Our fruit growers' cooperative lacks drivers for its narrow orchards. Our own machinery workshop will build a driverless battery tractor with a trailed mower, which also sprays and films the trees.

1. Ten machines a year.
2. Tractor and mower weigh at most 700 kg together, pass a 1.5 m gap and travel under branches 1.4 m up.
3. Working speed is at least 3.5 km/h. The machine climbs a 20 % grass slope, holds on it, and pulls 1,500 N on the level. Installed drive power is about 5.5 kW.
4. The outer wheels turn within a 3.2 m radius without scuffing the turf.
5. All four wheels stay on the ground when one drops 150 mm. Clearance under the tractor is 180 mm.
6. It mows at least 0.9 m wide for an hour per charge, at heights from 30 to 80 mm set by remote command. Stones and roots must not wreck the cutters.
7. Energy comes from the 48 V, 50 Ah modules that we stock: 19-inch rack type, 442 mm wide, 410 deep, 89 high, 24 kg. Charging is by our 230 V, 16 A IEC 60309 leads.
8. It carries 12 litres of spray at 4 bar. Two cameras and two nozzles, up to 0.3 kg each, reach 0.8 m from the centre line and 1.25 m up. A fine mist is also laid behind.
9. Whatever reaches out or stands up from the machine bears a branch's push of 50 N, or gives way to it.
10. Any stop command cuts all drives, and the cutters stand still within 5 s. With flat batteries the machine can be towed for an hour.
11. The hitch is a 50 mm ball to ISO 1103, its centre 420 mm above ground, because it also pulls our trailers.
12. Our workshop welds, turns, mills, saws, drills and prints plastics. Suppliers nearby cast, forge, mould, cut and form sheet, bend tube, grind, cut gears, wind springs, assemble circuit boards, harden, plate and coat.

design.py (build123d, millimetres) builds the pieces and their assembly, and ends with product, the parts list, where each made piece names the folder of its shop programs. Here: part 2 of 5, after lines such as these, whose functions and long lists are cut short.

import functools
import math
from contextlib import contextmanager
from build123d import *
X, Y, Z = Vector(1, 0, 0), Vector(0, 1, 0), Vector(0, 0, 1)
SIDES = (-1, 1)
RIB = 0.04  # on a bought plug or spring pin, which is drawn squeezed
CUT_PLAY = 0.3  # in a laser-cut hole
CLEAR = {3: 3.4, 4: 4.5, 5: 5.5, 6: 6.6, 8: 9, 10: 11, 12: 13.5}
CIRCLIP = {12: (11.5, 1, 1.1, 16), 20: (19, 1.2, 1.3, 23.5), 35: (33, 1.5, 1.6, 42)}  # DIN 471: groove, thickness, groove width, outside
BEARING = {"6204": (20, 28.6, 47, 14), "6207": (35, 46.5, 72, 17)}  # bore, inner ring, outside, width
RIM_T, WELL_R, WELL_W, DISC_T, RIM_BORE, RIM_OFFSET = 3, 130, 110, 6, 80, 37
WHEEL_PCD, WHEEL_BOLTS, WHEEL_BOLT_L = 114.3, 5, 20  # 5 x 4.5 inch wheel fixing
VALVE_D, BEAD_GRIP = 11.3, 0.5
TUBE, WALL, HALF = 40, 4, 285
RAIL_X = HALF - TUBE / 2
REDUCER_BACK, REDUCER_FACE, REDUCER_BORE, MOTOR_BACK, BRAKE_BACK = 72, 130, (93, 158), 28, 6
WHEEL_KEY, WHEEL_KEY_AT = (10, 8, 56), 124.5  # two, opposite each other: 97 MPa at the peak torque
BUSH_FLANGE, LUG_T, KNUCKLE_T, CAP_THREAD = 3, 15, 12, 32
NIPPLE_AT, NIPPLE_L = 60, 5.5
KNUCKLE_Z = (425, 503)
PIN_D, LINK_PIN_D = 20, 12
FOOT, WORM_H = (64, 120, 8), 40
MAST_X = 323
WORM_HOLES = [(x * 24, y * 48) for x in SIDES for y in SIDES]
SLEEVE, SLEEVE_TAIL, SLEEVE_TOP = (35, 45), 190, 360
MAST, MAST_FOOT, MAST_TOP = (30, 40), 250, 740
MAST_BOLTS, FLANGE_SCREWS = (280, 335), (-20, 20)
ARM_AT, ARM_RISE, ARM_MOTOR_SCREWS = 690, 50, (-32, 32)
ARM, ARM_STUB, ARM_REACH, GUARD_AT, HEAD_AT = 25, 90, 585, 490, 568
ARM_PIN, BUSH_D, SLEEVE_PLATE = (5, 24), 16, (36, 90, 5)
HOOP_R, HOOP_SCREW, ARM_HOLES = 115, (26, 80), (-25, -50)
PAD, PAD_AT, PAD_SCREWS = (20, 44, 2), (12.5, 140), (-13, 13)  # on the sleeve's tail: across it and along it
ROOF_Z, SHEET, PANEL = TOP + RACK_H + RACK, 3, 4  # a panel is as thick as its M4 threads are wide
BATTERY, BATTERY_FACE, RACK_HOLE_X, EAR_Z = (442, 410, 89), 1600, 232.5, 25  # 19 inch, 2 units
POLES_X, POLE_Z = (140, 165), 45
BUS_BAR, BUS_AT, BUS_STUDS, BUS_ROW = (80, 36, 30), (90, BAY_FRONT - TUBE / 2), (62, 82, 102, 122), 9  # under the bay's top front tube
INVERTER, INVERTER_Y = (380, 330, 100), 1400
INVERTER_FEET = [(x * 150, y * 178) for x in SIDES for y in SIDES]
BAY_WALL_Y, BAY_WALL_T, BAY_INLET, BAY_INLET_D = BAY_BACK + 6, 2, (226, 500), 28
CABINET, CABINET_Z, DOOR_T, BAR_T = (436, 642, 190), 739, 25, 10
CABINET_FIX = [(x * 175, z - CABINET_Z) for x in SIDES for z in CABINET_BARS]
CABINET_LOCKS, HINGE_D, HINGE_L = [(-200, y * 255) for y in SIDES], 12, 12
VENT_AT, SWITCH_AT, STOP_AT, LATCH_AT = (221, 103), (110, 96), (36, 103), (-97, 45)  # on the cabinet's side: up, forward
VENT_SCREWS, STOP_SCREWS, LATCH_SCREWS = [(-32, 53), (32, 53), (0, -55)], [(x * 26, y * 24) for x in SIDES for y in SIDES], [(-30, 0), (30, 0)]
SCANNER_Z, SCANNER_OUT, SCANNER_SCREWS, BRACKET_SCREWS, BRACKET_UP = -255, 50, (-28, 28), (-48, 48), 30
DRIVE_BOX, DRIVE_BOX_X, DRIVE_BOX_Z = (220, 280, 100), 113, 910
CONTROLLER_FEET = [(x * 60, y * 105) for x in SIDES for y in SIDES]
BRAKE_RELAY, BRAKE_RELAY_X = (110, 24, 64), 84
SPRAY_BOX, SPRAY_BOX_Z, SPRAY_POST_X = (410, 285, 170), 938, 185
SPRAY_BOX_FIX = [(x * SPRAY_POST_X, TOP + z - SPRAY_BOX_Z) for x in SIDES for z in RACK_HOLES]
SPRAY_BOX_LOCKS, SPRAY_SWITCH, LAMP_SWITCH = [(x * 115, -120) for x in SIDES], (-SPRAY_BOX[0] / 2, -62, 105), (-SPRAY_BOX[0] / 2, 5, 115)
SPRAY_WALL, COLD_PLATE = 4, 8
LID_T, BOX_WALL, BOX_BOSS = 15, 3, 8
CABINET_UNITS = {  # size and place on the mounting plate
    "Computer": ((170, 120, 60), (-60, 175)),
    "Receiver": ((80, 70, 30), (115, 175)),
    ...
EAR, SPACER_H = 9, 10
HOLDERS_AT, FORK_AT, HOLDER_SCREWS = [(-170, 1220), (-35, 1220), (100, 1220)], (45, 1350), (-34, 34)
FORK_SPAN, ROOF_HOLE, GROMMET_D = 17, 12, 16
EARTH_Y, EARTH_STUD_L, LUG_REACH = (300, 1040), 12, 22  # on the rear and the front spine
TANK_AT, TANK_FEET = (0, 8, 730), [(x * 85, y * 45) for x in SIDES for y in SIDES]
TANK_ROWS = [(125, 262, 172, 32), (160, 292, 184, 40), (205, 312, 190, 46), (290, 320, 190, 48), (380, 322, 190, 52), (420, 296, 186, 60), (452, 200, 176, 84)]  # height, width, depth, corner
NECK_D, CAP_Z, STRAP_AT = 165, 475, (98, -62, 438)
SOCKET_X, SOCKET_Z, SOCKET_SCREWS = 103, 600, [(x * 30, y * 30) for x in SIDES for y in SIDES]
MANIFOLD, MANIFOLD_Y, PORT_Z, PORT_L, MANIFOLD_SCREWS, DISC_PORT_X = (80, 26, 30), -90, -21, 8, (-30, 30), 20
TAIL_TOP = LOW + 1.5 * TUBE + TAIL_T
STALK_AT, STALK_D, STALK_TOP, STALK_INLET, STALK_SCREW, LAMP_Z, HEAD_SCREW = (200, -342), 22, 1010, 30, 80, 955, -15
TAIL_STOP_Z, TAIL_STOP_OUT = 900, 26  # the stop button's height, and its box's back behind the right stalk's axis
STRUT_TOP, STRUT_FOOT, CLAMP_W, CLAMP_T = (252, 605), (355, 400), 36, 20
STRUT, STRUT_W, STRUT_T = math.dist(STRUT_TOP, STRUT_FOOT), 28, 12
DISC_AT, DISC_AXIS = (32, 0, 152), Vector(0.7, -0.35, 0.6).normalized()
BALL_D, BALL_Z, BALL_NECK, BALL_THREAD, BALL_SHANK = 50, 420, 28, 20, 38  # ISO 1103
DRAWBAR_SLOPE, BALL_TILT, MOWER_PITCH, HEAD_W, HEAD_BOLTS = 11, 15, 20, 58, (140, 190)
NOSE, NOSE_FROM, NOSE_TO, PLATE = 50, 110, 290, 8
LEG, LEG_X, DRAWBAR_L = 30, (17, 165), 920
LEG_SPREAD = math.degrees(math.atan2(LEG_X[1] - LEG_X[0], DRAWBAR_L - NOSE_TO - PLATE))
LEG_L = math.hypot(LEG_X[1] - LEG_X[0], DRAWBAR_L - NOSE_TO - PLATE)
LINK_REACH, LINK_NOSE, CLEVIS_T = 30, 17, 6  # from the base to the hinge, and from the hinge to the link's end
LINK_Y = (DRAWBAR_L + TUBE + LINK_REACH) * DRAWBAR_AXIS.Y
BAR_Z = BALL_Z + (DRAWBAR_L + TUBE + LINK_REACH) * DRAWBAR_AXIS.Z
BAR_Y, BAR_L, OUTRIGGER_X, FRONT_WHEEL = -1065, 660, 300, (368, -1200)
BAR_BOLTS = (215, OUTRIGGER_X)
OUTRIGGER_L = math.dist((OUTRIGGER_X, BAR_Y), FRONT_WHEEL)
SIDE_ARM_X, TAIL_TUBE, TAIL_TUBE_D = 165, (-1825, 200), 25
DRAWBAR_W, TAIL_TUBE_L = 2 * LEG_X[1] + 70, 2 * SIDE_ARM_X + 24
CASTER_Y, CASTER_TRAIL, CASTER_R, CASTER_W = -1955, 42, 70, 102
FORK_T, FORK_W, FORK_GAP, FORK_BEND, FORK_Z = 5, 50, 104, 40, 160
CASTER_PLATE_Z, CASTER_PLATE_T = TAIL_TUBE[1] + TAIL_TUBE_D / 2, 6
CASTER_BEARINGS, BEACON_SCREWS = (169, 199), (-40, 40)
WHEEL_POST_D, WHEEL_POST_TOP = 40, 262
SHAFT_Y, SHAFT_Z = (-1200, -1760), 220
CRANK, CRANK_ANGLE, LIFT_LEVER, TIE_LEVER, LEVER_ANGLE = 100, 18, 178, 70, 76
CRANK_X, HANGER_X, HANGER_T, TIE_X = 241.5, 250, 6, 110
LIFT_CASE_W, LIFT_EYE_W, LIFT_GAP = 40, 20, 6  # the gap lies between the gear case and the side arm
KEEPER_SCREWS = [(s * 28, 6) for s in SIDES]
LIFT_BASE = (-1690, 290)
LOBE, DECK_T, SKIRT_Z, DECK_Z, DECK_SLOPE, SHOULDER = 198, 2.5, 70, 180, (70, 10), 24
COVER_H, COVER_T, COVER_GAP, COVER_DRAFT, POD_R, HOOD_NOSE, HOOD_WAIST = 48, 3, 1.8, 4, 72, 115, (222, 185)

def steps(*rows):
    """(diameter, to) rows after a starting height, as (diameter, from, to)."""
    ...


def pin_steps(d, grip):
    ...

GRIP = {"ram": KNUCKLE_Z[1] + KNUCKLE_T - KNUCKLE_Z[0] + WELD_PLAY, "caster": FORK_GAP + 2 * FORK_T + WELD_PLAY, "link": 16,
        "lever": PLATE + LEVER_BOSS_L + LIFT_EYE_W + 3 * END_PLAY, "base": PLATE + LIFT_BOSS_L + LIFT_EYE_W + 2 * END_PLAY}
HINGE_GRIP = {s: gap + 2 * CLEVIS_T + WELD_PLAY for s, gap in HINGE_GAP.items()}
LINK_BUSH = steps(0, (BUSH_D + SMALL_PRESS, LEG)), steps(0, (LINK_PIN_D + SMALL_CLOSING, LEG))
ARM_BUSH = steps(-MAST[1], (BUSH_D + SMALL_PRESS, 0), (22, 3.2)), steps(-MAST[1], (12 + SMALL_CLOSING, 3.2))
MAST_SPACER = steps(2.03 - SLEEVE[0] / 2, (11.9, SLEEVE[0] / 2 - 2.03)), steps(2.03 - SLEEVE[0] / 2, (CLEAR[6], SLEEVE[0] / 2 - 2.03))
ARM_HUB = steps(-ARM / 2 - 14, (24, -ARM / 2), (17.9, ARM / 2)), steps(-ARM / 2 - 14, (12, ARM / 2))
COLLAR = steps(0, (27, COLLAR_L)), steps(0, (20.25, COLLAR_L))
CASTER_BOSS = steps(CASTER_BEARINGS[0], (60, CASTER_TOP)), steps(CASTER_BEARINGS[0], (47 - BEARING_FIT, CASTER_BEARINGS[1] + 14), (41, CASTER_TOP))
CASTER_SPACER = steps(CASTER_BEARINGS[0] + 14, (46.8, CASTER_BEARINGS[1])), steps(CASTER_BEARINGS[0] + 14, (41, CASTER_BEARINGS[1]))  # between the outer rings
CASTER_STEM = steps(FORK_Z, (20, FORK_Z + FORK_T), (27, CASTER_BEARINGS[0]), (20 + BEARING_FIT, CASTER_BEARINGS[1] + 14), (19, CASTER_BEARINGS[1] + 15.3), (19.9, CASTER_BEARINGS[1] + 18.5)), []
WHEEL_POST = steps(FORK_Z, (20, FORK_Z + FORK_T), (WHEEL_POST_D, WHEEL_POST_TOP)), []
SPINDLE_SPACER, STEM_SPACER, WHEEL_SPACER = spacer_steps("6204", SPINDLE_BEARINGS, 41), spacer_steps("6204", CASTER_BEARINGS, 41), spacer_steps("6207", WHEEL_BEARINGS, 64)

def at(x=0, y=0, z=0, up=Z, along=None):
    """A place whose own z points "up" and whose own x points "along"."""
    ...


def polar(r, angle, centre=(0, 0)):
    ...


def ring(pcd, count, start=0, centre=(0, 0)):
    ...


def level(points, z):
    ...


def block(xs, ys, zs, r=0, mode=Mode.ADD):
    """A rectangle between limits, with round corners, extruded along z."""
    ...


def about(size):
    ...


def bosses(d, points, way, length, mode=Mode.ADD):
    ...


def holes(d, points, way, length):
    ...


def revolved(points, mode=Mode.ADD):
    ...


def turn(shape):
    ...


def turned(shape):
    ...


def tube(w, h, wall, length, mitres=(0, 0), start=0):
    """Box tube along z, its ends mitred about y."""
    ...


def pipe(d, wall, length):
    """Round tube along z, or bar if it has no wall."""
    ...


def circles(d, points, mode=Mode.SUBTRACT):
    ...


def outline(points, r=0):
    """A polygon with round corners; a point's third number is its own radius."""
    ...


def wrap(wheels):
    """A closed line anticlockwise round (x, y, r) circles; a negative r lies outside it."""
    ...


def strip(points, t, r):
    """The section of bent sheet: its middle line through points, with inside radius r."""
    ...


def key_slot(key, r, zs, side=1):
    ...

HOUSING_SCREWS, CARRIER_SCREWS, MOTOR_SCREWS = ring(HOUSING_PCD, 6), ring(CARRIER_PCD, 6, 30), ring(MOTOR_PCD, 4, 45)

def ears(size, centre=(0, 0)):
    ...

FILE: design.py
def make_valve():
    with BuildPart() as valve:
        revolved([(0, -8), (7.5, -8), (7.5, -RIM_T - 0.3), (VALVE_D / 2, -RIM_T - 0.3), (VALVE_D / 2, 8), (4, 18), (4, 34), (0, 34)])
    return valve.part


# Wheel drive units

def make_wheel_motor():
    with BuildPart() as case:
        bosses(130, [(0, 0, MOTOR_BACK)], Z, REDUCER_BACK - MOTOR_BACK)
        holes(81, [(0, 0, MOTOR_BACK + 6)], Z, 32)
        holes(14.2, [(0, 0, MOTOR_BACK)], Z, REDUCER_BACK - MOTOR_BACK)
        holes(CLEAR[5], level(MOTOR_SCREWS, MOTOR_BACK), Z, REDUCER_BACK - MOTOR_BACK)
    return case.part


def make_wheel_rotor():
    with BuildPart() as rotor:
        bosses(14, [(0, 0, 0)], Z, REDUCER_BACK + 17)
        bosses(80, [(0, 0, MOTOR_BACK + 6.5)], Z, 31)
        bosses(62, [(0, 0, MOTOR_BACK - 6)], Z, 5)
        block((5.5, 8), about(14), (REDUCER_BACK + 1, REDUCER_BACK + 17), mode=Mode.SUBTRACT)
    return rotor.part


def make_wheel_brake():
    with BuildPart() as brake:
        bosses(84, [(0, 0, BRAKE_BACK)], Z, MOTOR_BACK - BRAKE_BACK)
        holes(64, [(0, 0, MOTOR_BACK)], -Z, 6.3)
        holes(15, [(0, 0, BRAKE_BACK)], Z, MOTOR_BACK)
    return brake.part


def make_wheel_encoder():
    with BuildPart() as encoder:
        bosses(44, [(0, 0, BRAKE_BACK)], -Z, 11)
        holes(15, [(0, 0, BRAKE_BACK)], -Z, 7)
    return encoder.part


def make_reducer_case():
    with BuildPart() as case:
        bosses(132, [(0, 0, REDUCER_BACK)], Z, REDUCER_FACE - REDUCER_BACK)
        holes(28.2, [(0, 0, REDUCER_BACK)], Z, 20)
        holes(60.2, [(0, 0, REDUCER_FACE)], -Z, REDUCER_FACE - REDUCER_BACK - 19)
        holes(8, level(ring(WHEEL_PCD, WHEEL_BOLTS), REDUCER_FACE), -Z, 20)
        holes(5, level(MOTOR_SCREWS, REDUCER_BACK), Z, 15)
    return case.part


def make_reducer_input():
    with BuildPart() as sun:
        with BuildSketch(Plane.XY.offset(REDUCER_BACK + 1)):
            Circle(14)
            circles(14, [(0, 0)])
            with Locations((8, 0)):
                Rectangle(5, 10)
        extrude(amount=18)
    return sun.part


def make_reducer_output():
    with BuildPart() as hub:
        bosses(60, [(0, 0, REDUCER_BORE[1])], -Z, REDUCER_BORE[1] - REDUCER_BACK - 19.2)
        holes(35, [(0, 0, REDUCER_BORE[0])], Z, REDUCER_BORE[1] - REDUCER_BORE[0])
        for s in SIDES:
            key_slot(WHEEL_KEY, 17.5, REDUCER_BORE, s)
    return hub.part


def make_shaft_seal():
    with BuildPart() as seal:
        revolved([(36, 0), (36, 7), (22.4, 7), (22.4, 3), (24, 3), (24, 5.5), (34, 5.5), (34, 0)])
    return seal.part


# Standard parts

def hexagon(flats, z0, z1, mode=Mode.ADD):
    with BuildSketch(Plane.XY.offset(z0)) as section:
        RegularPolygon(flats / 2, 6, major_radius=False)
    extrude(section.sketch, amount=z1 - z0, mode=mode)


def make_cap_screw(d, length):
    head, key = {3: (5.5, 2.5), 4: (7, 3), 5: (8.5, 4), 6: (10, 5), 8: (13, 6), 10: (16, 8)}[d]
    with BuildPart() as screw:
        revolved([(0, -length), (0.4 * d, -length), (d / 2, 0.1 * d - length), (d / 2, 0), (head / 2, 0), (head / 2, 0.9 * d), (0.45 * head, d), (0, d)])
        hexagon(key, 0.45 * d, d, Mode.SUBTRACT)
    return screw.part


def make_bolt(d, length):
    flats, head = {8: (13, 5.3), 12: (18, 7.5)}[d]
    with BuildPart() as bolt:
        revolved([(0, -length), (d / 2 - 0.6, -length), (d / 2, 0.6 - length), (d / 2, 0), (0, 0)])
        hexagon(flats, 0, head)
    return bolt.part


def make_wheel_bolt():
    with BuildPart() as bolt:
        revolved([(0, -WHEEL_BOLT_L), (5.4, -WHEEL_BOLT_L), (6, 0.6 - WHEEL_BOLT_L), (6, 0), (12.5, 0), (12.5, 3), (9, 6), (0, 6)])
        hexagon(17, 6, 19)
    return bolt.part


def make_flange_bolt(d, length):
    flats, flange = {8: (13, 18), 10: (15, 22.3)}[d]
    with BuildPart() as bolt:
        revolved([(0, -length), (d / 2 - 0.6, -length), (d / 2, 0.6 - length), (d / 2, 0), (flange / 2, 0), (flange / 2, 1.2), (flats / 2 - 0.1, 2.6), (0, 2.6)])
        hexagon(flats, 2.6, d)
    return bolt.part


def make_spring_pin():
    d, length = ARM_PIN
    return pipe(d + RIB, 1, length)


def make_earth_stud():
    return turned((steps(0, (6, EARTH_STUD_L)), []))


def make_earth_lug():
    with BuildPart() as lug:
        block(about(12), (-6, LUG_REACH - 10), (0, 1), r=5)
        bosses(7, [(0, LUG_REACH, 3.5)], -Y, 12)
        holes(6.4, [(0, 0, 0)], Z, 1)
    return lug.part


def make_cable_bush():
    depth = BOX_BOSS + PANEL
    return turned((steps(-2, (INLET_D + 1.6, 0), (INLET_D, depth), (INLET_D + 6, depth + 2)), steps(-2, (INLET_D - 8, depth + 2))))


def make_grease_nipple():
    with BuildPart() as nipple:
        revolved([(0, -NIPPLE_L), (3, -NIPPLE_L), (3, 3), (2.4, 4), (2.4, 6), (3.25, 8), (2, 10.5), (0, 10.5)])
        hexagon(7, 0, 3)
    return nipple.part


def make_set_screw(d, length):
    with BuildPart() as screw:
        revolved([(0, -length), (d / 2 - 0.6, -length), (d / 2, 0.6 - length), (d / 2, 0), (0, 0)])
        hexagon(d / 2, -0.4 * length, 0, Mode.SUBTRACT)
    return screw.part


def make_nut(d):
    flats, body, height = {3: (5.5, 2.4, 3.9), 4: (7, 3.2, 5), 5: (8, 4.7, 6.2), 6: (10, 5.2, 7), 8: (13, 6.8, 9.2), 12: (18, 10.8, 14.4), 20: (30, 18, 24)}[d]
    with BuildPart() as nut:
        hexagon(flats, 0, body)
        revolved([(0, body), (0.47 * flats, body), (0.4 * flats, height), (0, height)])
        holes(d, [(0, 0, 0)], Z, height)
    return nut.part


def make_tube_plug(w, h, wall):
    with BuildPart() as plug:
        block(about(w), about(h), (0, 3), r=wall + 1)
        chamfer(plug.faces().sort_by(Axis.Z)[-1].edges(), 1.5)
        block(about(w - 2 * wall + RIB), about(h - 2 * wall + RIB), (-10, 0), r=2)
    return plug.part


def make_round_plug():
    return turned((steps(-10, (TAIL_TUBE_D - 2 * WALL + RIB, 0), (TAIL_TUBE_D, 3)), []))


def make_grommet():
    return turned((steps(-PANEL - 2, (ROOF_HOLE + 1.6, -PANEL), (ROOF_HOLE, 0), (GROMMET_D, 2)), steps(-PANEL - 2, (5, 2))))


def make_wall_grommet(bore, wall=BAY_WALL_T):
    return turned((steps(-wall - 2, (BAY_INLET_D + 1.6, -wall), (BAY_INLET_D, 0), (BAY_INLET_D + 6, 2)), steps(-wall - 2, (bore, 2)) if bore else []))


def make_board_spacer():
    with BuildPart() as spacer:
        hexagon(5.5, 0, SPACER_H)
        bosses(3, [(0, 0, 0)], -Z, 6)
        holes(3, [(0, 0, SPACER_H)], -Z, 7)
    return spacer.part


def make_circlip(d):
    groove, t, _, outside = CIRCLIP[d]
    with BuildPart() as clip:
        with BuildSketch():
            Circle(outside / 2)
            circles(groove, [(0, 0)])
            Rectangle(outside, d / 8, align=(Align.MIN, Align.CENTER), mode=Mode.SUBTRACT)
        extrude(amount=t)
    return clip.part


def make_key(size):
    with BuildPart() as key:
        with BuildSketch(Plane((0, 0, 0), x_dir=Z, z_dir=X)):
            SlotOverall(size[2], size[0])
        extrude(amount=size[1])
    return key.part


def make_inner_ring(number):
    bore, shoulder, _, width = BEARING[number]
    return pipe(shoulder, (shoulder - bore) / 2, width)


def make_outer_ring(number):
    _, shoulder, outside, width = BEARING[number]
    return pipe(outside, (outside - shoulder) / 2 - 0.1, width)


# Actuators

def actuator_case(eye, eye_w, pin, gear, tube_d, reach, rod_d, motor):
    """Along z from the rear eye, whose pin lies along y; the motor lies beside the tube."""
    (gx, gy, gz), (motor_d, motor_at, motor_l) = gear, motor
    with BuildPart() as case:
        block(gx, gy, gz, r=min(gx[1] - gx[0], gy[1] - gy[0]) / 4)
        bosses(eye, [(0, -eye_w / 2, 0)], Y, eye_w)
        bosses(min(eye, eye_w) - 6, [(0, 0, 0)], Z, gz[0])
        bosses(tube_d, [(0, 0, gz[1])], Z, reach - gz[1])
        bosses(motor_d, [(*motor_at, gz[1])], Z, motor_l)
        holes(pin + 0.1, [(0, -eye_w / 2, 0)], Y, eye_w)
        holes(rod_d + 0.2, [(0, 0, reach)], -Z, reach - gz[0] - 5)
    return case.part


def actuator_rod(eye, eye_w, pin, rod_d, length):
    with BuildPart() as rod:
        bosses(rod_d, [(0, 0, 0)], -Z, length)
        bosses(eye, [(0, -eye_w / 2, 0)], Y, eye_w)
        holes(pin + 0.1, [(0, -eye_w / 2, 0)], Y, eye_w)
    return rod.part


RAM_EYE_W = KNUCKLE_Z[1] - KNUCKLE_Z[0] - KNUCKLE_T - 1


def make_ram_case():
    return actuator_case(44, RAM_EYE_W, PIN_D, ((-36, 36), (-32, 122), (100, 195)), 55, 440, 30, (64, (0, 84), 125))


def make_ram_rod():
    return actuator_rod(42, RAM_EYE_W, PIN_D, 30, 360)


def make_lift_case():
    return actuator_case(26, LIFT_EYE_W, LINK_PIN_D, ((-20, 62), about(LIFT_CASE_W), (20, 60)), 32, 490, 18, (40, (40, 0), 125))


def make_lift_rod():
    return actuator_rod(24, LIFT_EYE_W, LINK_PIN_D, 18, 300)


# Masts

def make_worm_case():
    with BuildPart() as case:
        block(about(54), about(80), (-WORM_H, 55), r=6)
        block(about(60), about(110), (-WORM_H, 5 - WORM_H), r=5)
        bosses(74, [(-30, 0, 0)], X, 60)
        for x in (-14, 0, 14):
            block((x - 2, x + 2), about(86), (-30, 50))
        bosses(28, [(0, 40, -8)], Y, 6)  # a bearing cover with its screws
        bosses(5, [(x, 46, z) for x, z in ring(19, 3, 90, (0, -8))], Y, 2)
        holes(CLEAR[5], level(WORM_HOLES, -WORM_H), Z, 5)
        holes(25.2, [(-30, 0, 0)], X, 60)
    return case.part


def make_worm_motor():
    with BuildPart() as motor:
        bosses(40, [(0, -43, 36)], -Y, 90)
        fillet(motor.edges().sort_by(Axis.Y)[0], 5)
    return motor.part


def make_worm_encoder():
    with BuildPart() as encoder:
        block(about(44), about(56), (55, 77), r=4)
        chamfer(encoder.faces().sort_by(Axis.Z)[-1].edges(), 2)
    return encoder.part


WORM_FLANGE = MAST_X - SLEEVE[0] / 2 - RAIL_X


def make_worm_output():
    with BuildPart() as shaft:
        bosses(25, [(0, 0, -33)], Z, 33 + WORM_FLANGE)
        bosses(32, [(0, 0, -30.3)], -Z, 3)
        bosses(58, [(0, 0, WORM_FLANGE)], -Z, WORM_FLANGE - 30.3)
        holes(6, [(x, 0, WORM_FLANGE) for x in FLANGE_SCREWS], -Z, 10)
    return shaft.part


def make_mast_sleeve():
    w, h = SLEEVE
    with BuildPart() as sleeve:
        add(tube(w, h, 2, SLEEVE_TAIL + SLEEVE_TOP, start=-SLEEVE_TAIL))
        holes(CLEAR[6], [(-w / 2, 0, z) for z in (*FLANGE_SCREWS, *MAST_BOLTS)], X, w)
        holes(12, [(w / 2, 0, z) for z in FLANGE_SCREWS], -X, 2)
        holes(CLEAR[3], [(w / 2, s * PAD_AT[0], d - PAD_AT[1]) for s in SIDES for d in PAD_SCREWS], -X, 2)  # drilled for a left or a right mast
    return sleeve.part


def make_sleeve_pad():
    with BuildPart() as pad:
        with BuildSketch():
            RectangleRounded(*PAD[:2], 2)
            circles(CLEAR[3], [(0, y) for y in PAD_SCREWS])
        extrude(amount=PAD[2])
    return pad.part


def make_sleeve_plate():
    """It spreads the load of the two screws over the sleeve's wall."""
    with BuildPart() as plate:
        with BuildSketch():
            RectangleRounded(*SLEEVE_PLATE[:2], 4)
            circles(CLEAR[6], [(0, y) for y in FLANGE_SCREWS])
        extrude(amount=SLEEVE_PLATE[2])
    return plate.part


def make_mast():
    w, h = MAST
    with BuildPart() as mast:
        add(tube(w, h, 2, MAST_TOP - MAST_FOOT, start=MAST_FOOT))
        holes(MAST_SPACER[0][0][0] + 0.1, [(-w / 2, 0, z) for z in MAST_BOLTS], X, w)
        holes(BUSH_D, [(0, -h / 2, ARM_AT)], Y, h)
        holes(CLEAR[4], [(0, -h / 2, ARM_AT + z) for z in ARM_MOTOR_SCREWS], Y, h)
        holes(9, [(0, h / 2, ARM_AT + z) for z in ARM_MOTOR_SCREWS], -Y, 2)
    return mast.part


def make_mast_spacer():
    return turned(MAST_SPACER)


def make_arm_bush():
    return turned(ARM_BUSH)


def make_arm_motor():
    with BuildPart() as motor:
        bosses(50, [(0, 0, 0)], -Z, 36)
        fillet(motor.edges().sort_by(Axis.Z)[0], 10)
        block(about(80), about(30), (-12, 0), r=8)
        bosses(31, [(15, 0, -19)], X, 95)
        holes(4, [(x, 0, 0) for x in ARM_MOTOR_SCREWS], -Z, 12)
        holes(12.2, [(0, 0, 0)], -Z, 15)
    return motor.part


def make_arm_shaft():
    top = MAST[1] / 2 + ARM_RISE + ARM / 2 - 2
    with BuildPart() as shaft:
        bosses(11.98, [(0, 0, -14.5)], Z, top + 14.5)
        holes(ARM_PIN[0], [(-6, 0, MAST[1] / 2 + ARM_RISE)], X, 12)
    return shaft.part


def make_arm():
    with BuildPart() as arm:
        add(tube(ARM, ARM, 2, ARM_STUB + ARM_REACH, start=-ARM_STUB))
        holes(18, [(0, -ARM / 2, 0)], Y, ARM)
        holes(CLEAR[5], [(-ARM / 2, 0, 0)], X, ARM)
        holes(6, [(0, -ARM / 2, z) for z in ARM_HOLES], Y, ARM)
        holes(CLEAR[5], [(-ARM / 2, 0, GUARD_AT)], X, ARM)
        holes(CLEAR[6], [(-ARM / 2, 0, HEAD_AT)], X, ARM)
        holes(11, [(-ARM / 2, 0, HEAD_AT)], X, 2)
    return arm.part


def make_arm_hub():
    with BuildPart() as hub:
        turn(ARM_HUB)
        holes(ARM_PIN[0], [(ARM / 2, 0, 0)], -X, ARM)
    return hub.part


def make_guard():
    """A half hoop over the camera on two swept spokes; z runs along the arm, x outward."""
    spoke = [(-20, -20), (20, -20), (HOOP_R, 62), (HOOP_R, 98), (HOOP_R - 14, 98), (HOOP_R - 14, 74), (20, 6), (-20, 6), (14 - HOOP_R, 74), (14 - HOOP_R, 98), (-HOOP_R, 98), (-HOOP_R, 62)]
    with BuildPart() as guard:
        with BuildSketch(Plane.XY.offset(62)):
            Circle(HOOP_R - 1)
            Circle(HOOP_R - 8, mode=Mode.SUBTRACT)
            Rectangle(HOOP_R, 2 * HOOP_R, align=(Align.MIN, Align.CENTER), mode=Mode.INTERSECT)
        extrude(amount=36)
        with BuildSketch(Plane.YZ):
            Polygon(*spoke, align=None)
        extrude(amount=8, both=True)
        for s in SIDES:
            block((-9, 38), sorted((s * (HOOP_R - 16), s * (HOOP_R + 3))), (58, 98), r=2)
        holes(CLEAR[4], [(HOOP_SCREW[0], -HOOP_R - 3, HOOP_SCREW[1]), (HOOP_SCREW[0], HOOP_R - 16, HOOP_SCREW[1])], Y, 19)
        bosses(46, [(0, 0, -22)], Z, 44)
        block((20, 30), about(60), (-22, 22), mode=Mode.SUBTRACT)
        block((-30, -20), about(60), (-22, 22), mode=Mode.SUBTRACT)
        block(about(ARM + 0.4), about(ARM + 0.4), (-22, 22), r=2, mode=Mode.SUBTRACT)
        holes(CLEAR[5], [(-20, 0, 0)], X, 40)
    return guard.part


def make_camera():
    with BuildPart() as camera:
        revolved([(0, 0), (11, 0), (10, 20), (5, 25), (5, 32), (10, 34), (10, 38), (0, 38)])
        with BuildSketch(Plane.YZ):
            with Locations((0, 51)):
                SlotOverall(124, 29)
        extrude(amount=13, both=True)
        holes(6, [(0, 0, 0)], Z, 16)
    return camera.part


def make_camera_glass():
    with BuildPart() as glass:
        with BuildSketch(Plane.YZ.offset(13)):
            with Locations((0, 51)):
                SlotOverall(119, 24)
        extrude(amount=1)
    return glass.part


def make_nozzle():
    with BuildPart() as nozzle:
        block(about(28), (-14, 46), (0, 20), r=4)
        bosses(24, [(0, 34, 20)], Z, 16)
        bosses(12, [(0, 34, 36)], Z, 10)
        bosses(18, [(-14, 34, 10)], -X, 22)
        holes(6, [(0, 0, 0)], Z, 16)
    return nozzle.part


# Enclosures and what they carry; each opens toward its own z, with y up

def shell(size, r, wall=BOX_WALL):
    w, h, d = size
    block(about(w), about(h), (0, d), r=r)
    block(about(w - 2 * wall), about(h - 2 * wall), (wall, d), r=r - wall, mode=Mode.SUBTRACT)


def seam(size, r, z, width):
    """A groove 1 mm high, all round, inside a rectangle with round corners."""
    with BuildSketch(Plane.XY.offset(z)) as groove:
        RectangleRounded(*size, r)
        offset(amount=-width, mode=Mode.SUBTRACT)
    extrude(groove.sketch, amount=1, mode=Mode.SUBTRACT)


def glands(points, way, wall=BOX_WALL):
    """M32 cable glands; their inserts, with a hole for each lead, are not drawn."""
    bosses(36, points, way, 7)
    bosses(30, points, way, 22)
    holes(21, [Vector(p) - way * (wall + 1) for p in points], way, wall + 23)


def knuckles(points, along, out, side):
    """One half of each hinge: the box's (side -1) under the rim, or the lid's (side 1) over it."""
    for p in points:
        with Locations(at(*p, up=along * side, along=out)):
            Cylinder(HINGE_D / 2, HINGE_L, align=(Align.CENTER, Align.CENTER, Align.MIN))
        with Locations(at(*(Vector(p) + (along * HINGE_L + Z * HINGE_D) * side / 2 - out * HINGE_D / 2), along=out)):
            Box(HINGE_D + 4, HINGE_L, HINGE_D)
    holes(ARM_PIN[0], points, along * side, HINGE_L)


def lid(size, t, r, screws, d):
    w, h, _ = size
    with BuildPart() as cover:
        block(about(w), about(h), (0, t), r=r)
        fillet(cover.faces().sort_by(Axis.Z)[-1].edges(), min(r - 1, t / 3))
        block(about(w - 2 * BOX_WALL), about(h - 2 * BOX_WALL), (0, t - BOX_WALL - 1), r=r - BOX_WALL, mode=Mode.SUBTRACT)
        bosses(20, level(screws, 0), Z, t - 1)
        holes(CLEAR[d], level(screws, 0), Z, t)
        holes(14, level(screws, t), -Z, t - 8)
    return cover.part


def lid_lugs(size, screws, d):
    """Tapped lugs inside the rim, each on the nearer wall."""
    w, h, depth = size
    for x, y in screws:
        if w / 2 - abs(x) < h / 2 - abs(y):
            block(sorted((x - math.copysign(9, x), math.copysign(w / 2 - 1, x))), (y - 9, y + 9), (depth - 16, depth))
        else:
            block((x - 9, x + 9), sorted((y - math.copysign(9, y), math.copysign(h / 2 - 1, y))), (depth - 16, depth))
    holes(d, level(screws, depth), -Z, 14)


def on_side(side, centre, points=((0, 0),)):
    """Points on the cabinet's left or right wall; its own x points left."""
    return [(-side * CABINET[0] / 2, centre[0] + v, centre[1] + side * u) for u, v in points]


CABINET_INLET, INLET_D, DOOR_TAPS = (-18, -160), 40, [(x, SCANNER_Z + BRACKET_UP, DOOR_T) for x in BRACKET_SCREWS]
CABINET_HINGES = [(CABINET[0] / 2 + 6 + HINGE_D / 2, y) for _, y in CABINET_LOCKS]
CABINET_GLANDS = [(x, CABINET[1] / 2, 70) for x in range(-150, 151, 50)]
CABINET_TAPS = [(s, p) for s in SIDES for p in on_side(s, VENT_AT, VENT_SCREWS) + on_side(s, STOP_AT, STOP_SCREWS)] + [(1, p) for p in on_side(1, LATCH_AT, LATCH_SCREWS)]


def make_cabinet():
    w, h, d = CABINET
    with BuildPart() as box:
        for y in SIDES:
            block(about(w + 10), sorted((y * h / 2, y * (h / 2 - 36))), (0, d), r=17)
        block(about(w + 10), about(h), (d - 8, d), r=17)  # the rim that the door seals on
        shell(CABINET, 22, wall=4)
        for x in SIDES:
            for y in (-255, 255):
                block(sorted((x * w / 2, x * (w / 2 + 5))), (y - 20, y + 20), (d - 28, d))
        bosses(24, level(CABINET_FIX, 0), Z, BOX_BOSS)
        holes(CLEAR[8], level(CABINET_FIX, 0), Z, BOX_BOSS)
        holes(INLET_D, [(*CABINET_INLET, 0)], Z, 4)
        lid_lugs(CABINET, CABINET_LOCKS, 6)
        knuckles(level(CABINET_HINGES, d), Y, X, -1)
        glands(CABINET_GLANDS, Y, wall=4)
        for s, p in CABINET_TAPS:
            bosses(12, [p], X * s, 10)
            holes(4, [p], X * s, 10)
        for s in SIDES:
            holes(54, on_side(s, VENT_AT), X * s, 4)
            holes(16, on_side(s, STOP_AT), X * s, 4)
        holes(22, on_side(1, SWITCH_AT), X, 4)
    return box.part


def make_cabinet_door():
    with BuildPart() as door:
        add(lid((CABINET[0] + 10, CABINET[1] + 4, 0), DOOR_T, 22, CABINET_LOCKS, 6))
        bosses(12, DOOR_TAPS, -Z, 12)
        holes(4, DOOR_TAPS, -Z, 12)
        holes(12, [(0, SCANNER_Z + 20, DOOR_T)], -Z, 5)
        block(about(210), (205, 285), (DOOR_T - 1, DOOR_T), r=12, mode=Mode.SUBTRACT)
        holes(64, [(-172, 0, DOOR_T)], -Z, 1)
        seam((CABINET[0] - 10, CABINET[1] - 16), 12, DOOR_T - 1, 2)
        bosses(26, level(CABINET_LOCKS, DOOR_T - 2), Z, 4)  # the locks' bezels
        holes(14, level(CABINET_LOCKS, DOOR_T - 2), Z, 4)
        knuckles(level(CABINET_HINGES, 0), Y, X, 1)
    return door.part


def make_vent():
    with BuildPart() as vent:
        block(about(76), about(122), (0, 8), r=3)
        with BuildSketch():
            with GridLocations(20, 8, 3, 12):
                Rectangle(16, 4)
        extrude(amount=8, mode=Mode.SUBTRACT)
        holes(CLEAR[4], level(VENT_SCREWS, 0), Z, 8)
    return vent.part


def make_stop_box():
    with BuildPart() as box:
        block(about(70), about(66), (0, 46), r=7)
        fillet(box.faces().sort_by(Axis.Z)[-1].edges(), 3)
        seam((72, 68), 8, 22, 1.8)
        holes(CLEAR[4], level(STOP_SCREWS, 0), Z, 46)
        holes(8, level(STOP_SCREWS, 8), Z, 46)
        holes(22, [(0, 0, 46)], -Z, 12)
    return box.part


def make_stop_button():
    with BuildPart() as button:
        revolved([(0, 34), (11, 34), (11, 46), (14, 46), (14, 56), (20, 57), (20, 66), (14, 70), (0, 71)])
    return button.part

def make_selector():
    with BuildPart() as switch:
        bosses(22, [(0, 0, 0)], -Z, 24)
        bosses(30, [(0, 0, 0)], Z, 8)
        with BuildSketch(Plane.XY.offset(8)):
            SlotOverall(36, 9, rotation=-40)
        extrude(amount=14)
    return switch.part


def make_rocker_switch():
    with BuildPart() as switch:
        bosses(22, [(0, 0, 0)], -Z, 24)
        block(about(32), about(26), (0, 3), r=2)
        with BuildSketch(Plane.XZ):
            Polygon((-11, 3), (11, 3), (11, 8), (0, 5), (-11, 4), align=None)
        extrude(amount=8, both=True)
    return switch.part


def make_latch():
    with BuildPart() as latch:
        with BuildSketch():
            outline([(-42, -14), (45, -8), (45, 8), (-42, 14)], 4)
            with Locations((52, 0)):
                SlotOverall(56, 16, rotation=90)
        extrude(amount=14)
        with Locations((12, 0, 13)):
            Sphere(12)
        block((-54, -38), about(24), (0, 18), r=3)
        holes(CLEAR[4], level(LATCH_SCREWS, 0), Z, 14)
        holes(8, level(LATCH_SCREWS, 8), Z, 14)
    return latch.part


def make_scanner_bracket():
    with BuildPart() as bracket:
        with BuildSketch(Plane.YZ):
            Polygon((0, 0), (62, 0), (62, 92), (57, 92), (57, 8), (5, 8), (5, 88), (0, 88), align=None)
        extrude(amount=60, both=True)
        holes(CLEAR[4], [(x, BRACKET_UP, 0) for x in BRACKET_SCREWS], Z, 8)
        holes(CLEAR[3], [(x, 0, SCANNER_OUT) for x in SCANNER_SCREWS], Y, 5)
        holes(12, [(0, 20, 0)], Z, 8)
    return bracket.part


def make_scanner():
    with BuildPart() as scanner:
        block(about(76), about(76), (0, 16), r=14)
        revolved([(0, 16), (34, 16), (32, 38), (28, 41), (0, 41)])
        holes(3, [(x, 0, 0) for x in SCANNER_SCREWS], Z, 8)
    return scanner.part


DRIVE_BOX_LOCKS = [(-95, 0), (95, 0)]
DRIVE_GLANDS = [(-DRIVE_BOX[0] / 2, y, 50) for y in range(-80, 81, 40)]


def make_drive_box():
    with BuildPart() as box:
        shell(DRIVE_BOX, 8)
        lid_lugs(DRIVE_BOX, DRIVE_BOX_LOCKS, 5)
        holes(CLEAR[4], level(CONTROLLER_FEET, 0), Z, BOX_WALL)
        holes(CLEAR[4], [(BRAKE_RELAY_X, y, 0) for y, _ in ears(BRAKE_RELAY)], Z, BOX_WALL)
        glands(DRIVE_GLANDS, -X)
    return box.part


def make_drive_box_lid():
    return lid(DRIVE_BOX, LID_T, 8, DRIVE_BOX_LOCKS, 5)


def make_wheel_controller():
    with BuildPart() as unit:
        block(about(140), about(226), (0, 4), r=5)
        block(about(130), about(190), (4, 34), r=5)
        for _, y, _ in DRIVE_GLANDS[::2]:
            block((-55, -35), (y - 10, y + 10), (34, 57), r=3)
        block((25, 45), about(20), (34, 57), r=3)  # the plug for its safe stop, brake output and encoders
        holes(CLEAR[4], level(CONTROLLER_FEET, 0), Z, 4)
    return unit.part


SPRAY_HINGES = [(x, SPRAY_BOX[1] / 2 + 1 + HINGE_D / 2) for x, _ in SPRAY_BOX_LOCKS]
SPRAY_GLANDS = [(x, -SPRAY_BOX[1] / 2, 90) for x in range(-160, 161, 40)]


def make_sprayer_box():
    with BuildPart() as box:
        shell(SPRAY_BOX, 8, SPRAY_WALL)
        holes(CLEAR[4], level(SPRAY_BOX_FIX, 0), Z, SPRAY_WALL)
        lid_lugs(SPRAY_BOX, SPRAY_BOX_LOCKS, 5)
        knuckles(level(SPRAY_HINGES, SPRAY_BOX[2]), X, Y, -1)
        glands(SPRAY_GLANDS, -Y, SPRAY_WALL)
        holes(22, [SPRAY_SWITCH, LAMP_SWITCH], X, SPRAY_WALL)
    return box.part


def make_sprayer_lid():
    with BuildPart() as cover:
        add(lid(SPRAY_BOX, LID_T, 8, SPRAY_BOX_LOCKS, 5))
        knuckles(level(SPRAY_HINGES, 0), X, Y, 1)
    return cover.part


def make_unit(size):
    """A cased electrical unit with two fixing ears, cooling ribs and a terminal strip."""
    w, h, d = size
    with BuildPart() as unit:
        block(about(w + 4 * EAR), about(24), (0, 3), r=4)
        block(about(w), about(h), (0, d), r=3)
        with BuildSketch(Plane.XY.offset(d)):
            with GridLocations(12, 1, int(w // 12) - 1, 1):
                Rectangle(5, max(h - 34, 6))
        extrude(amount=-4, mode=Mode.SUBTRACT)
        block(about(w), (-h / 2, 12 - h / 2), (d - 10, d), mode=Mode.SUBTRACT)
        holes(CLEAR[4], level(ears(size), 0), Z, 3)
    return unit.part


def make_bus_bar():
    """Its studs lie under an insulating cover."""
    w, h, d = BUS_BAR
    with BuildPart() as bar:
        block(about(w + 4 * EAR), about(24), (0, 3), r=4)
        block(about(w), about(h), (0, d), r=3)
        holes(CLEAR[4], level(ears(BUS_BAR), 0), Z, 3)
    return bar.part


def make_tow_switch():
    size = CABINET_UNITS["Tow switch"][0]
    with BuildPart() as switch:
        add(make_unit(size))
        bosses(24, [(0, 6, size[2] - 4)], Z, 14)
        block(about(2), (-5, 17), (size[2] + 10, size[2] + 32))
    return switch.part


def make_battery():
    w, depth, h = BATTERY
    with BuildPart() as module:
        block(about(w), (-depth, 0), (0, h))
        block(about(482), (0, 3), (0, h))
        for s in SIDES:
            block((s * 205 - 4, s * 205 + 4), (3, 32), (12, h - 12))
            block((s * 205 - 4, s * 205 + 4), (3, 24), (20, h - 20), mode=Mode.SUBTRACT)
        bosses(16, [(s * x, 3, POLE_Z) for s in SIDES for x in POLES_X], Y, 12)
        holes(CLEAR[6], [(s * RACK_HOLE_X, 0, EAR_Z) for s in SIDES], Y, 3)
        block((88, 118), (3, 8), (h - 34, h - 14))  # its switch, and the sockets of its bus
        for x in range(-110, 70, 30):
            block((x, x + 16), (0, 3), (14, 28), mode=Mode.SUBTRACT)
    return module.part


def make_inverter():
    w, depth, h = INVERTER
    with BuildPart() as case:
        block(about(w), about(depth), (0, h - 16), r=6)
        block(about(w - 50), about(depth + 46), (0, 4), r=6)
        block((w / 2 - 2, w / 2), (-70, 90), (20, 66), mode=Mode.SUBTRACT)
        bosses(15, [(w / 2, -86, z) for z in (24, 43, 62)], X, 2)
        holes(5, [(w / 2, y, z) for y in range(-150, -105, 9) for z in range(22, 70, 9)], -X, 3)
        holes(CLEAR[4], level(INVERTER_FEET, 0), Z, 4)
    return case.part


def make_inverter_cover():
    w, depth, h = INVERTER
    with BuildPart() as cover:
        block(about(w), about(depth), (h - 16, h), r=6)
        chamfer(cover.faces().sort_by(Axis.Z)[-1].edges(), 4)
        block(about(w - 40), (-45, 85), (h, h + 8), r=12)  # its raised display panel, and its screws
        fillet(cover.faces().sort_by(Axis.Z)[-1].edges(), 6)
        for s in SIDES:
            bosses(6, [(s * w / 2, y, h - 10) for y in (-100, -50, 100)], X * s, 1.5)
    return cover.part


def make_antenna():
    with BuildPart() as dome:
        with BuildSketch(Plane.XZ):
            with BuildLine():
                Polyline((0, 62), (0, 26), (50, 26), (75, 36), (75, 42))
                RadiusArc((75, 42), (0, 62), -170)
            make_face()
        revolve(axis=Axis.Z)
    return dome.part


def make_antenna_base():
    with BuildPart() as base:
        revolved([(0, -20), (6, -20), (6, 0), (20, 0), (24, 10), (48, 26), (0, 26)])
    return base.part


def aerial_holder(leads):
    with BuildPart() as holder:
        block(about(76), about(90), (0, 34), r=16)
        fillet(holder.faces().sort_by(Axis.Z)[-1].edges(), 9)
        holes(CLEAR[4], [(0, y, 0) for y in HOLDER_SCREWS], Z, 34)
        holes(8.5, [(0, y, 8) for y in HOLDER_SCREWS], Z, 34)
        with Locations(*[(x, 0, 0) for x in leads]):
            Cone(GROMMET_D / 2 + 2.5, 2, 9, align=(Align.CENTER, Align.CENTER, Align.MIN), mode=Mode.SUBTRACT)
    return holder.part


def make_aerial_holder():
    with BuildPart() as holder:
        add(aerial_holder([0]))
        holes(10, [(0, 0, 34)], -Z, 24)
        holes(6, [(0, 0, 0)], Z, 10)
    return holder.part


def make_aerial_fork():
    with BuildPart() as fork:
        add(aerial_holder([s * FORK_SPAN for s in SIDES]))
        for s in SIDES:
            block((s * FORK_SPAN - 10, s * FORK_SPAN + 10), about(22), (30, 100), r=5)
        holes(10, [(s * FORK_SPAN, 0, 100) for s in SIDES], -Z, 24)
        holes(6, [(s * FORK_SPAN, 0, 0) for s in SIDES], Z, 76)
    return fork.part


def make_aerial(length):
    with BuildPart() as whip:
        revolved([(0, -24), (4.9, -24), (4.9, 20), (3, length), (0, length)])
    return whip.part


# Sprayer and tail

def tank_body(wall):
    sections = []
    for z, w, depth, r in TANK_ROWS:
        with BuildSketch(Plane.XY.offset(min(max(z, TANK_ROWS[0][0] + wall), TANK_ROWS[-1][0] - wall))) as section:
            RectangleRounded(w - 2 * wall, depth - 2 * wall, r - wall)
        sections.append(section.sketch)
    return loft(sections, mode=Mode.PRIVATE)


def make_tank():
    with BuildPart() as tank:
        sections = []
        for z, w, depth, r in ((0, 232, 160, 26), TANK_ROWS[0]):
            with BuildSketch(Plane.XY.offset(z), mode=Mode.PRIVATE) as section:
                RectangleRounded(w, depth, r)
            sections.append(section.sketch)
        loft(sections)
        add(tank_body(0))
        bosses(NECK_D, [(0, 0, TANK_ROWS[-1][0])], Z, CAP_Z + 24 - TANK_ROWS[-1][0])
        add(tank_body(4), mode=Mode.SUBTRACT)
        holes(NECK_D - 8, [(0, 0, CAP_Z + 24)], -Z, 60)
        block(about(128), (-100, 40), (62, 118), r=8, mode=Mode.SUBTRACT)
        for s in SIDES:
            block((s * 76 - 11, s * 76 + 11), (-100, -70), (16, 48), r=4, mode=Mode.SUBTRACT)
        block(about(40), (-100, -72), (18, 44), mode=Mode.SUBTRACT)
        holes(9, [(s * 88, -100, z) for s in SIDES for z in (72, 112)], Y, 24)
        for s in SIDES:
            block((s * STRAP_AT[0] - 26, s * STRAP_AT[0] + 26), (STRAP_AT[1] - 30, STRAP_AT[1] + 9), (STRAP_AT[2] - 8, STRAP_AT[2]), r=4)
            block((s * STRAP_AT[0] - 26, s * STRAP_AT[0] + 26), (STRAP_AT[1] - 30, STRAP_AT[1] + 9), (STRAP_AT[2], STRAP_AT[2] + 13), r=4, mode=Mode.SUBTRACT)
        holes(30, [(0, 0, 0)], Z, 62)
        holes(6, level(TANK_FEET, 0), Z, 14)
    return tank.part


def make_tank_cap():
    with BuildPart() as cap:
        bosses(182, [(0, 0, 0)], Z, 32)
        fillet(cap.edges().sort_by(Axis.Z)[-1], 5)
        with BuildSketch(Plane.XZ):
            Polygon((-50, 31), (50, 31), (34, 45), (-34, 45), align=None)
        extrude(amount=11, both=True)
        with BuildSketch():
            with PolarLocations(92, 18):
                Circle(4)
        extrude(amount=32, mode=Mode.SUBTRACT)
        holes(NECK_D, [(0, 0, 0)], Z, 24)
    return cap.part


def make_pump():
    with BuildPart() as pump:
        block(about(120), (-72, 30), (62, 104), r=12)
        fillet(pump.faces().sort_by(Axis.Z)[-1].edges(), 8)
    return pump.part


def make_pump_latch():
    with BuildPart() as latch:
        block(about(38), (-88, -72), (19, 43), r=3)
    return latch.part


def make_strap_clip():
    with BuildPart() as clip:
        block(about(50), about(16), (0, 12), r=6)
    return clip.part


def make_manifold():
    """It hangs under the tray: the pump feeds it from the front, the nozzles leave its ends and the atomisers its back."""
    w, depth, h = MANIFOLD
    with BuildPart() as manifold:
        block(about(w), about(depth), (-h, 0), r=3)
        for p, way, hose in manifold_ports():
            bosses(hose + 6, [p], -way, PORT_L)
            holes(hose, [p], -way, PORT_L + depth / 2)
        holes(8, [(4 - w / 2, 0, PORT_Z)], X, w - 8)
        holes(4, [(x, 0, 0) for x in MANIFOLD_SCREWS], -Z, 12)
    return manifold.part


def manifold_ports():
    """Mouth, way out and hose size of the inlet, the left and right nozzle, and the left and right atomiser."""
    x, y = MANIFOLD[0] / 2 + PORT_L, MANIFOLD[1] / 2 + PORT_L
    return [(Vector(-5, y, PORT_Z), Y, 10), *[(Vector(s * x, 0, PORT_Z), X * s, 6) for s in SIDES], *[(Vector(s * DISC_PORT_X, -y, PORT_Z), -Y, 6) for s in SIDES]]


SOCKET_AXIS = Vector(0, *polar(1, 120))
SOCKET_MOUTH, PLUG_D = Vector(0, 10, 22) + SOCKET_AXIS * 44, 49.5  # IEC 60309, three poles and earth


def make_socket_base():
    with BuildPart() as base:
        block(about(80), about(88), (0, 10), r=6)
        holes(CLEAR[4], level(SOCKET_SCREWS, 0), Z, 10)
        bosses(28, [(0, 0, 0)], -Z, 22)  # the gland
        holes(13, [(0, 0, 10)], -Z, 32)
    return base.part


def angled_socket(mouth):
    """IEC 60309, 16 A, angled down."""
    with BuildPart() as socket:
        block(about(74), about(74), (10, 14), r=5)
        holes(CLEAR[4], level(SOCKET_SCREWS, 10), Z, 4)
        bosses(56, [(0, 4, 10)], Z, 26)
        bosses(56, [SOCKET_MOUTH], -SOCKET_AXIS, 40)
        block(about(44), (24, 34), (30, 78), r=4)
        holes(mouth, [SOCKET_MOUTH], -SOCKET_AXIS, 26)
    return socket.part


def make_socket():
    return angled_socket(PLUG_D)


def make_charging_inlet():
    return angled_socket(47.5)


def make_plug():
    with BuildPart() as plug:
        revolved([(0, -26), ((PLUG_D + RIB) / 2, -26), ((PLUG_D + RIB) / 2, 0), (28, 0), (28, 12), (24, 16), (21, 50), (13, 58), (13, 72), (0, 72)])
    return plug.part


def make_stalk():
    with BuildPart() as stalk:
        add(pipe(STALK_D, 2, STALK_TOP - TAIL_TOP))
        holes(10, [(-STALK_D / 2, 0, STALK_INLET)], X, STALK_D)
    return stalk.part


def make_stalk_clamp():
    reach = STRUT_TOP[0] - STALK_AT[0]
    with BuildPart() as clamp:
        with BuildSketch():
            with Locations((reach / 2 - 3, 0)):
                RectangleRounded(reach + 40, CLAMP_W, 8)
            circles(STALK_D + 0.25, [(0, 0)])
        extrude(amount=CLAMP_T)
        holes(8, [(reach, -CLAMP_W / 2, CLAMP_T / 2)], Y, CLAMP_W)
        holes(6, [(-23, 0, CLAMP_T / 2)], X, 14)
    return clamp.part


def make_strut():
    with BuildPart() as strut:
        with BuildSketch():
            with Locations((STRUT / 2, 0)):
                SlotCenterToCenter(STRUT, STRUT_W)
            circles(CLEAR[8], [(0, 0), (STRUT, 0)])
        extrude(amount=STRUT_T)
    return strut.part


def make_stop_bracket():
    """It holds the tail's stop button on the right stalk."""
    with BuildPart() as bracket:
        block(about(36), about(36), about(66))
        block(about(70), (-TAIL_STOP_OUT, -18), about(66))
        holes(STALK_D + 0.25, [(0, 0, -33)], Z, 66)
        holes(6, [(18, 0, z) for z in about(40)], -X, 8)
        holes(4, [(x, -TAIL_STOP_OUT, z) for x, z in STOP_SCREWS], Y, TAIL_STOP_OUT - 18)
    return bracket.part


DISC_PLANE = Plane(DISC_AT, x_dir=DISC_AXIS.cross(Z), z_dir=DISC_AXIS)


def make_spray_head():
    """A shrouded spinning-disc atomiser on a socket for the stalk."""
    with BuildPart() as shroud:
        revolved([(0, -78), (24, -78), (27, -36), (62, -22), (84, -6), (84, 6), (79, 6), (79, -2), (58, -12), (4.1, -12), (4.1, -40), (0, -40)])
    with BuildPart() as head:
        revolved([(0, -30), (16, -30), (16, 30), (22, 50), (22, 104), (0, 104)])
        with Locations(DISC_PLANE.location):
            add(shroud.part)
        holes(STALK_D + 0.1, [(0, 0, 0)], -Z, 30)
        holes(5, [(-16, 0, HEAD_SCREW)], X, 8)
    return head.part


def make_spray_disc():
    with BuildPart() as disc:
        revolved([(0, -39.5), (4, -39.5), (4, -9), (50, -7), (72, 10), (72, 12), (50, -3), (12, -4), (10, 6), (0, 6)])  # its rim stands 6 mm proud of the shroud
    return disc.part


LAMP_AXIS, LAMP_AT = Vector(-0.1, -0.97, -0.2).normalized(), Vector(-38, -98, 75)


def make_tail_lamp():
    with BuildPart() as lamp:
        bosses(122, [LAMP_AT], -LAMP_AXIS, 44)
        fillet(lamp.edges().filter_by(GeomType.CIRCLE), 9)
        block((-16, 16), (-62, 16), (-12, 12), r=12)
        bosses(24, [(0, -50, 0)], (LAMP_AT - LAMP_AXIS * 30 - Vector(0, -50, 0)).normalized(), 50)
        holes(STALK_D + 0.1, [(0, 0, -12)], Z, 24)
        holes(5, [(16, 0, 0)], -X, 8)
    return lamp.part


def make_tail_lens():
    with BuildPart() as lens:
        revolved([(0, 0), (46, 0), (46, 3), (36, 7), (0, 10)])
        bosses(30, [(0, 0, 0)], Z, 11)
        bosses(7, [(0, s * 30, 0) for s in SIDES], Z, 9.5)
    return lens.part


# Hitch, drawbar and carrier

def make_hitch_ball():
    seat = TAIL_TOP - BALL_Z
    with BuildPart() as ball:
        Sphere(BALL_D / 2)
        revolved([(0, 0), (BALL_NECK / 2, 0), (BALL_NECK / 2, seat + 14), (20, seat + 7), (20, seat), (BALL_THREAD / 2, seat), (BALL_THREAD / 2, seat - BALL_SHANK), (0, seat - BALL_SHANK)])
    return ball.part


def make_coupling_head():
    """z runs back along the drawbar. Its handle is drawn as part of it, and the latch under the ball is left out."""
    half, tail = NOSE / 2, HEAD_BOLTS[1] + 25
    with BuildPart() as head:
        with BuildSketch(Plane.YZ):
            outline([(-9, -33), (16, -33, 8), (32, -16, 20), (32, 70), (half + 4, 100), (half + 4, tail), (-half, tail), (-half, 100, 20), (-9, 50, 30)])
        extrude(amount=HEAD_W / 2, both=True)
        chamfer(head.edges().filter_by(Axis.Y).group_by(Axis.Z)[0], 7)
        with BuildSketch(Plane.YZ):
            outline([(32, 10), (62, 22, 10), (66, 150, 6), (52, 150, 4), (48, 62, 8), (32, 56)])
        extrude(amount=13, both=True)
        Sphere(BALL_D / 2 + 0.1, mode=Mode.SUBTRACT)
        block(about(NOSE + 0.2), (-half - 1, half + 0.1), (60, tail), mode=Mode.SUBTRACT)
        holes(CLEAR[12], [(-HEAD_W / 2, 0, z) for z in HEAD_BOLTS], X, HEAD_W)
    return head.part


def make_link_bush():
    return turned(LINK_BUSH)


def make_drawbar_pin():
    return turned(pin_steps(LINK_PIN_D, HINGE_GRIP[-1]))


def make_long_drawbar_pin():
    return turned(pin_steps(LINK_PIN_D, HINGE_GRIP[1]))


def make_drawbar_lug():
    with BuildPart() as lug:
        with BuildSketch():
            outline([(-LINK_REACH, -15), (17, -15, 14), (17, 15, 14), (-LINK_REACH, 15)])
            circles(LINK_PIN_D, [(0, 0)])
        extrude(amount=CLEVIS_T)
    return lug.part


def make_drawbar_nose():
    with BuildPart() as nose:
        add(tube(NOSE, NOSE, WALL, NOSE_TO - NOSE_FROM, start=NOSE_FROM))
        holes(CLEAR[12], [(-NOSE / 2, 0, z) for z in HEAD_BOLTS], X, NOSE)
    return nose.part


def make_nose_plate():
    with BuildPart() as plate:
        block(about(80), about(62), (0, PLATE), r=6)
    return plate.part


def make_drawbar_leg():
    return tube(LEG, LEG, WALL, LEG_L, mitres=(LEG_SPREAD, LEG_SPREAD))


def make_drawbar_base():
    return tube(TUBE, TUBE, WALL, DRAWBAR_W)


def make_drawbar_link():
    with BuildPart() as link:
        add(tube(LEG, LEG, WALL, LINK_Y + LINK_NOSE - BAR_Y - LEG / 2, start=-LINK_NOSE))
        holes(BUSH_D, [(-LEG / 2, 0, 0)], X, LEG)
    return link.part


def make_front_bar():
    with BuildPart() as bar:
        add(tube(LEG, LEG, WALL, BAR_L))
        holes(CLEAR[8], [(0, LEG / 2, BAR_L / 2 + s * x) for s in SIDES for x in BAR_BOLTS], -Y, LEG)
    return bar.part


def make_outrigger():
    with BuildPart() as plate:
        with BuildSketch():
            add(Face(wrap([(0, 0, 35), (0, OUTRIGGER_L, 24)])))
            circles(WHEEL_POST_D + CUT_PLAY, [(0, 0)])
            circles(8, [(0, OUTRIGGER_L)])
        extrude(amount=PLATE)
    return plate.part


def make_outrigger_rib():
    start, end, depth = WHEEL_POST_D / 2, OUTRIGGER_L + 18, 28
    with BuildPart() as rib:
        with BuildSketch():
            outline([(start, 0), (start, -depth), (end - depth, -depth, 10), (end, -6), (end, 0)])
            circles(11, [(OUTRIGGER_L, 0)])  # room for the bolt's tip
        extrude(amount=PLATE)
    return rib.part


def make_side_arm():
    """Its jaws are welded over and under the front bar; the rock shafts go up into its slots."""
    back, tip, gap, (ty, tz) = BAR_Y - LEG / 2, BAR_Y + LEG / 2 - 5, (LEG + CUT_PLAY) / 2, TAIL_TUBE
    over, jaw = DECK_Z + COVER_H + 18, [(tip, 27, 4), (tip, gap), (back, gap)]
    jaws = [(y, BAR_Z - z, *r) for y, z, *r in jaw] + [(y, BAR_Z + z, *r) for y, z, *r in jaw[::-1]]
    with BuildPart() as arm:
        with BuildSketch():
            outline([*jaws, (-1400, 298, 400), (-1765, 322, 110), (ty - 46, tz - 30, 18), (-1735, tz - 6, 20), (-1695, over, 30), (-1380, over, 80), (-1230, tz - 6, 60), (-1170, tz - 6, 60)])
            with Locations(*[(y, SHAFT_Z - 30) for y in SHAFT_Y]):
                SlotCenterToCenter(60, PIN_D + CUT_PLAY, rotation=90, mode=Mode.SUBTRACT)
            circles(6, [(y + dy, SHAFT_Z + dz) for y in SHAFT_Y for dy, dz in KEEPER_SCREWS])
            circles(TAIL_TUBE_D + CUT_PLAY, [TAIL_TUBE])
            circles(LINK_PIN_D + 0.2, [LIFT_BASE])
        extrude(amount=PLATE)
    return arm.part


def make_keeper():
    """The bronze saddle in which a rock shaft lies."""
    with BuildPart() as saddle:
        with BuildSketch():
            outline([(-20, -22), (20, -22), (38, -2), (38, 16), (-38, 16), (-38, -2)], 6)
            with Locations((0, 10)):
                SlotCenterToCenter(20, PIN_D + 0.2, rotation=90, mode=Mode.SUBTRACT)
            circles(CLEAR[6], KEEPER_SCREWS)
        extrude(amount=PLATE)
    return saddle.part


def make_tail_tube():
    return pipe(TAIL_TUBE_D, WALL, TAIL_TUBE_L)


def make_caster_plate():
    reach = TAIL_TUBE[0] - CASTER_Y + 22
    with BuildPart() as plate:
        with BuildSketch():
            outline([(-48, -42), (48, -42), (48, 30), (36, reach), (-36, reach), (-48, 30)], 8)
            circles(CASTER_BOSS[0][0][0] + CUT_PLAY, [(0, 0)])
            circles(4, [(x, 0) for x in BEACON_SCREWS])
        extrude(amount=CASTER_PLATE_T)
    return plate.part


def make_caster_rib():
    start, tube_at = CASTER_BOSS[0][0][0] / 2, TAIL_TUBE[0] - CASTER_Y
    with BuildPart() as rib:
        with BuildSketch():
            Polygon((start, 0), (start, -28), (tube_at - 8, -22), (tube_at - 8, 0), align=None)
            circles(TAIL_TUBE_D, [(tube_at, -TAIL_TUBE_D / 2)])
        extrude(amount=CASTER_PLATE_T)
    return rib.part


def make_caster_boss():
    return turned(CASTER_BOSS)


def make_caster_spacer():
    return turned(CASTER_SPACER)


def make_stem_spacer():
    return turned(STEM_SPACER)


def make_caster_stem():
    return turned(CASTER_STEM)


def make_wheel_post():
    return turned(WHEEL_POST)


FORK_LINE = [(s * (FORK_GAP + FORK_T) / 2, z) for s, z in ((-1, CASTER_R - 30), (-1, FORK_Z + FORK_T / 2), (1, FORK_Z + FORK_T / 2), (1, CASTER_R - 30))]


def make_caster_fork():
    knee = FORK_Z - FORK_BEND - 2
    with BuildPart() as fork:
        extrude(Plane.XZ * strip(FORK_LINE, FORK_T, FORK_BEND), amount=100, both=True)
        with BuildSketch(Plane.YZ):
            outline([(FORK_W / 2, FORK_Z + 10), (-FORK_W / 2, FORK_Z + 10), (-FORK_W / 2, knee), (-CASTER_TRAIL - 32, CASTER_R - 2, 21), (-CASTER_TRAIL + 2, CASTER_R - 32, 21), (FORK_W / 2, knee)])
            circles(PIN_D + 0.2, [(-CASTER_TRAIL, CASTER_R)])
        extrude(amount=FORK_GAP, both=True, mode=Mode.INTERSECT)
        holes(20 + CUT_PLAY, [(0, 0, FORK_Z)], Z, FORK_T)
    return fork.part


def make_caster_axle():
    return turned(pin_steps(PIN_D, GRIP["caster"]))


def make_caster_tyre():
    with BuildPart() as tyre:
        with BuildSketch(Plane.XZ):
            outline([(32, -45), (CASTER_R, -45, 26), (CASTER_R, 45, 26), (32, 45)])
        revolve(axis=Axis.Z)
    return tyre.part


def make_caster_hub():
    half = [(10.05, CASTER_W / 2), (16, CASTER_W / 2), (16, 39), (26, 39), (28, 47), (32, 47)]
    with BuildPart() as hub:
        revolved(half + [(r, -z) for r, z in half[::-1]])
    return hub.part


def make_beacon_base():
    with BuildPart() as base:
        bosses(62, [(0, 0, 0)], Z, 14)
        block(about(94), about(16), (0, 4), r=6)
        holes(CLEAR[4], [(x, 0, 0) for x in BEACON_SCREWS], Z, 4)
    return base.part


def make_beacon_dome():
    with BuildPart() as dome:
        with BuildSketch(Plane.XZ):
            outline([(0, 14), (33, 14), (33, 26, 2), (28, 30), (24, 74, 20), (0, 74)])
        revolve(axis=Axis.Z)
    return dome.part


# Deck lift

def make_rock_shaft():
    return pipe(PIN_D, 0, 2 * CRANK_X + PLATE)


def make_collar():
    return turned(COLLAR)


def make_spindle_collar():
    return turned(COLLAR)


def lever(length):
    with BuildPart() as plate:
        with BuildSketch():
            add(Face(wrap([(0, 0, 19), (length, 0, 14)])))
            circles(PIN_D + 0.2, [(0, 0)])
            circles(LINK_PIN_D + 0.2, [(length, 0)])
        extrude(amount=PLATE)
    return plate.part


def make_crank():
    return lever(CRANK)


def make_lift_lever():
    return lever(LIFT_LEVER)


def make_tie_lever():
    return lever(TIE_LEVER)


ROD_EYE = 36


def make_rod_eye():
    with BuildPart() as eye:
        with BuildSketch():
            outline([(-14, -14, 12), (12, -14, 12), (ROD_EYE, -8), (ROD_EYE, 8), (12, 14, 12), (-14, 14, 12)])
            circles(LINK_PIN_D + 0.2, [(0, 0)])
        extrude(amount=HANGER_T)
    return eye.part


def make_tie_rod():
    return pipe(12, 0, SHAFT_Y[0] - SHAFT_Y[1] - 2 * ROD_EYE)
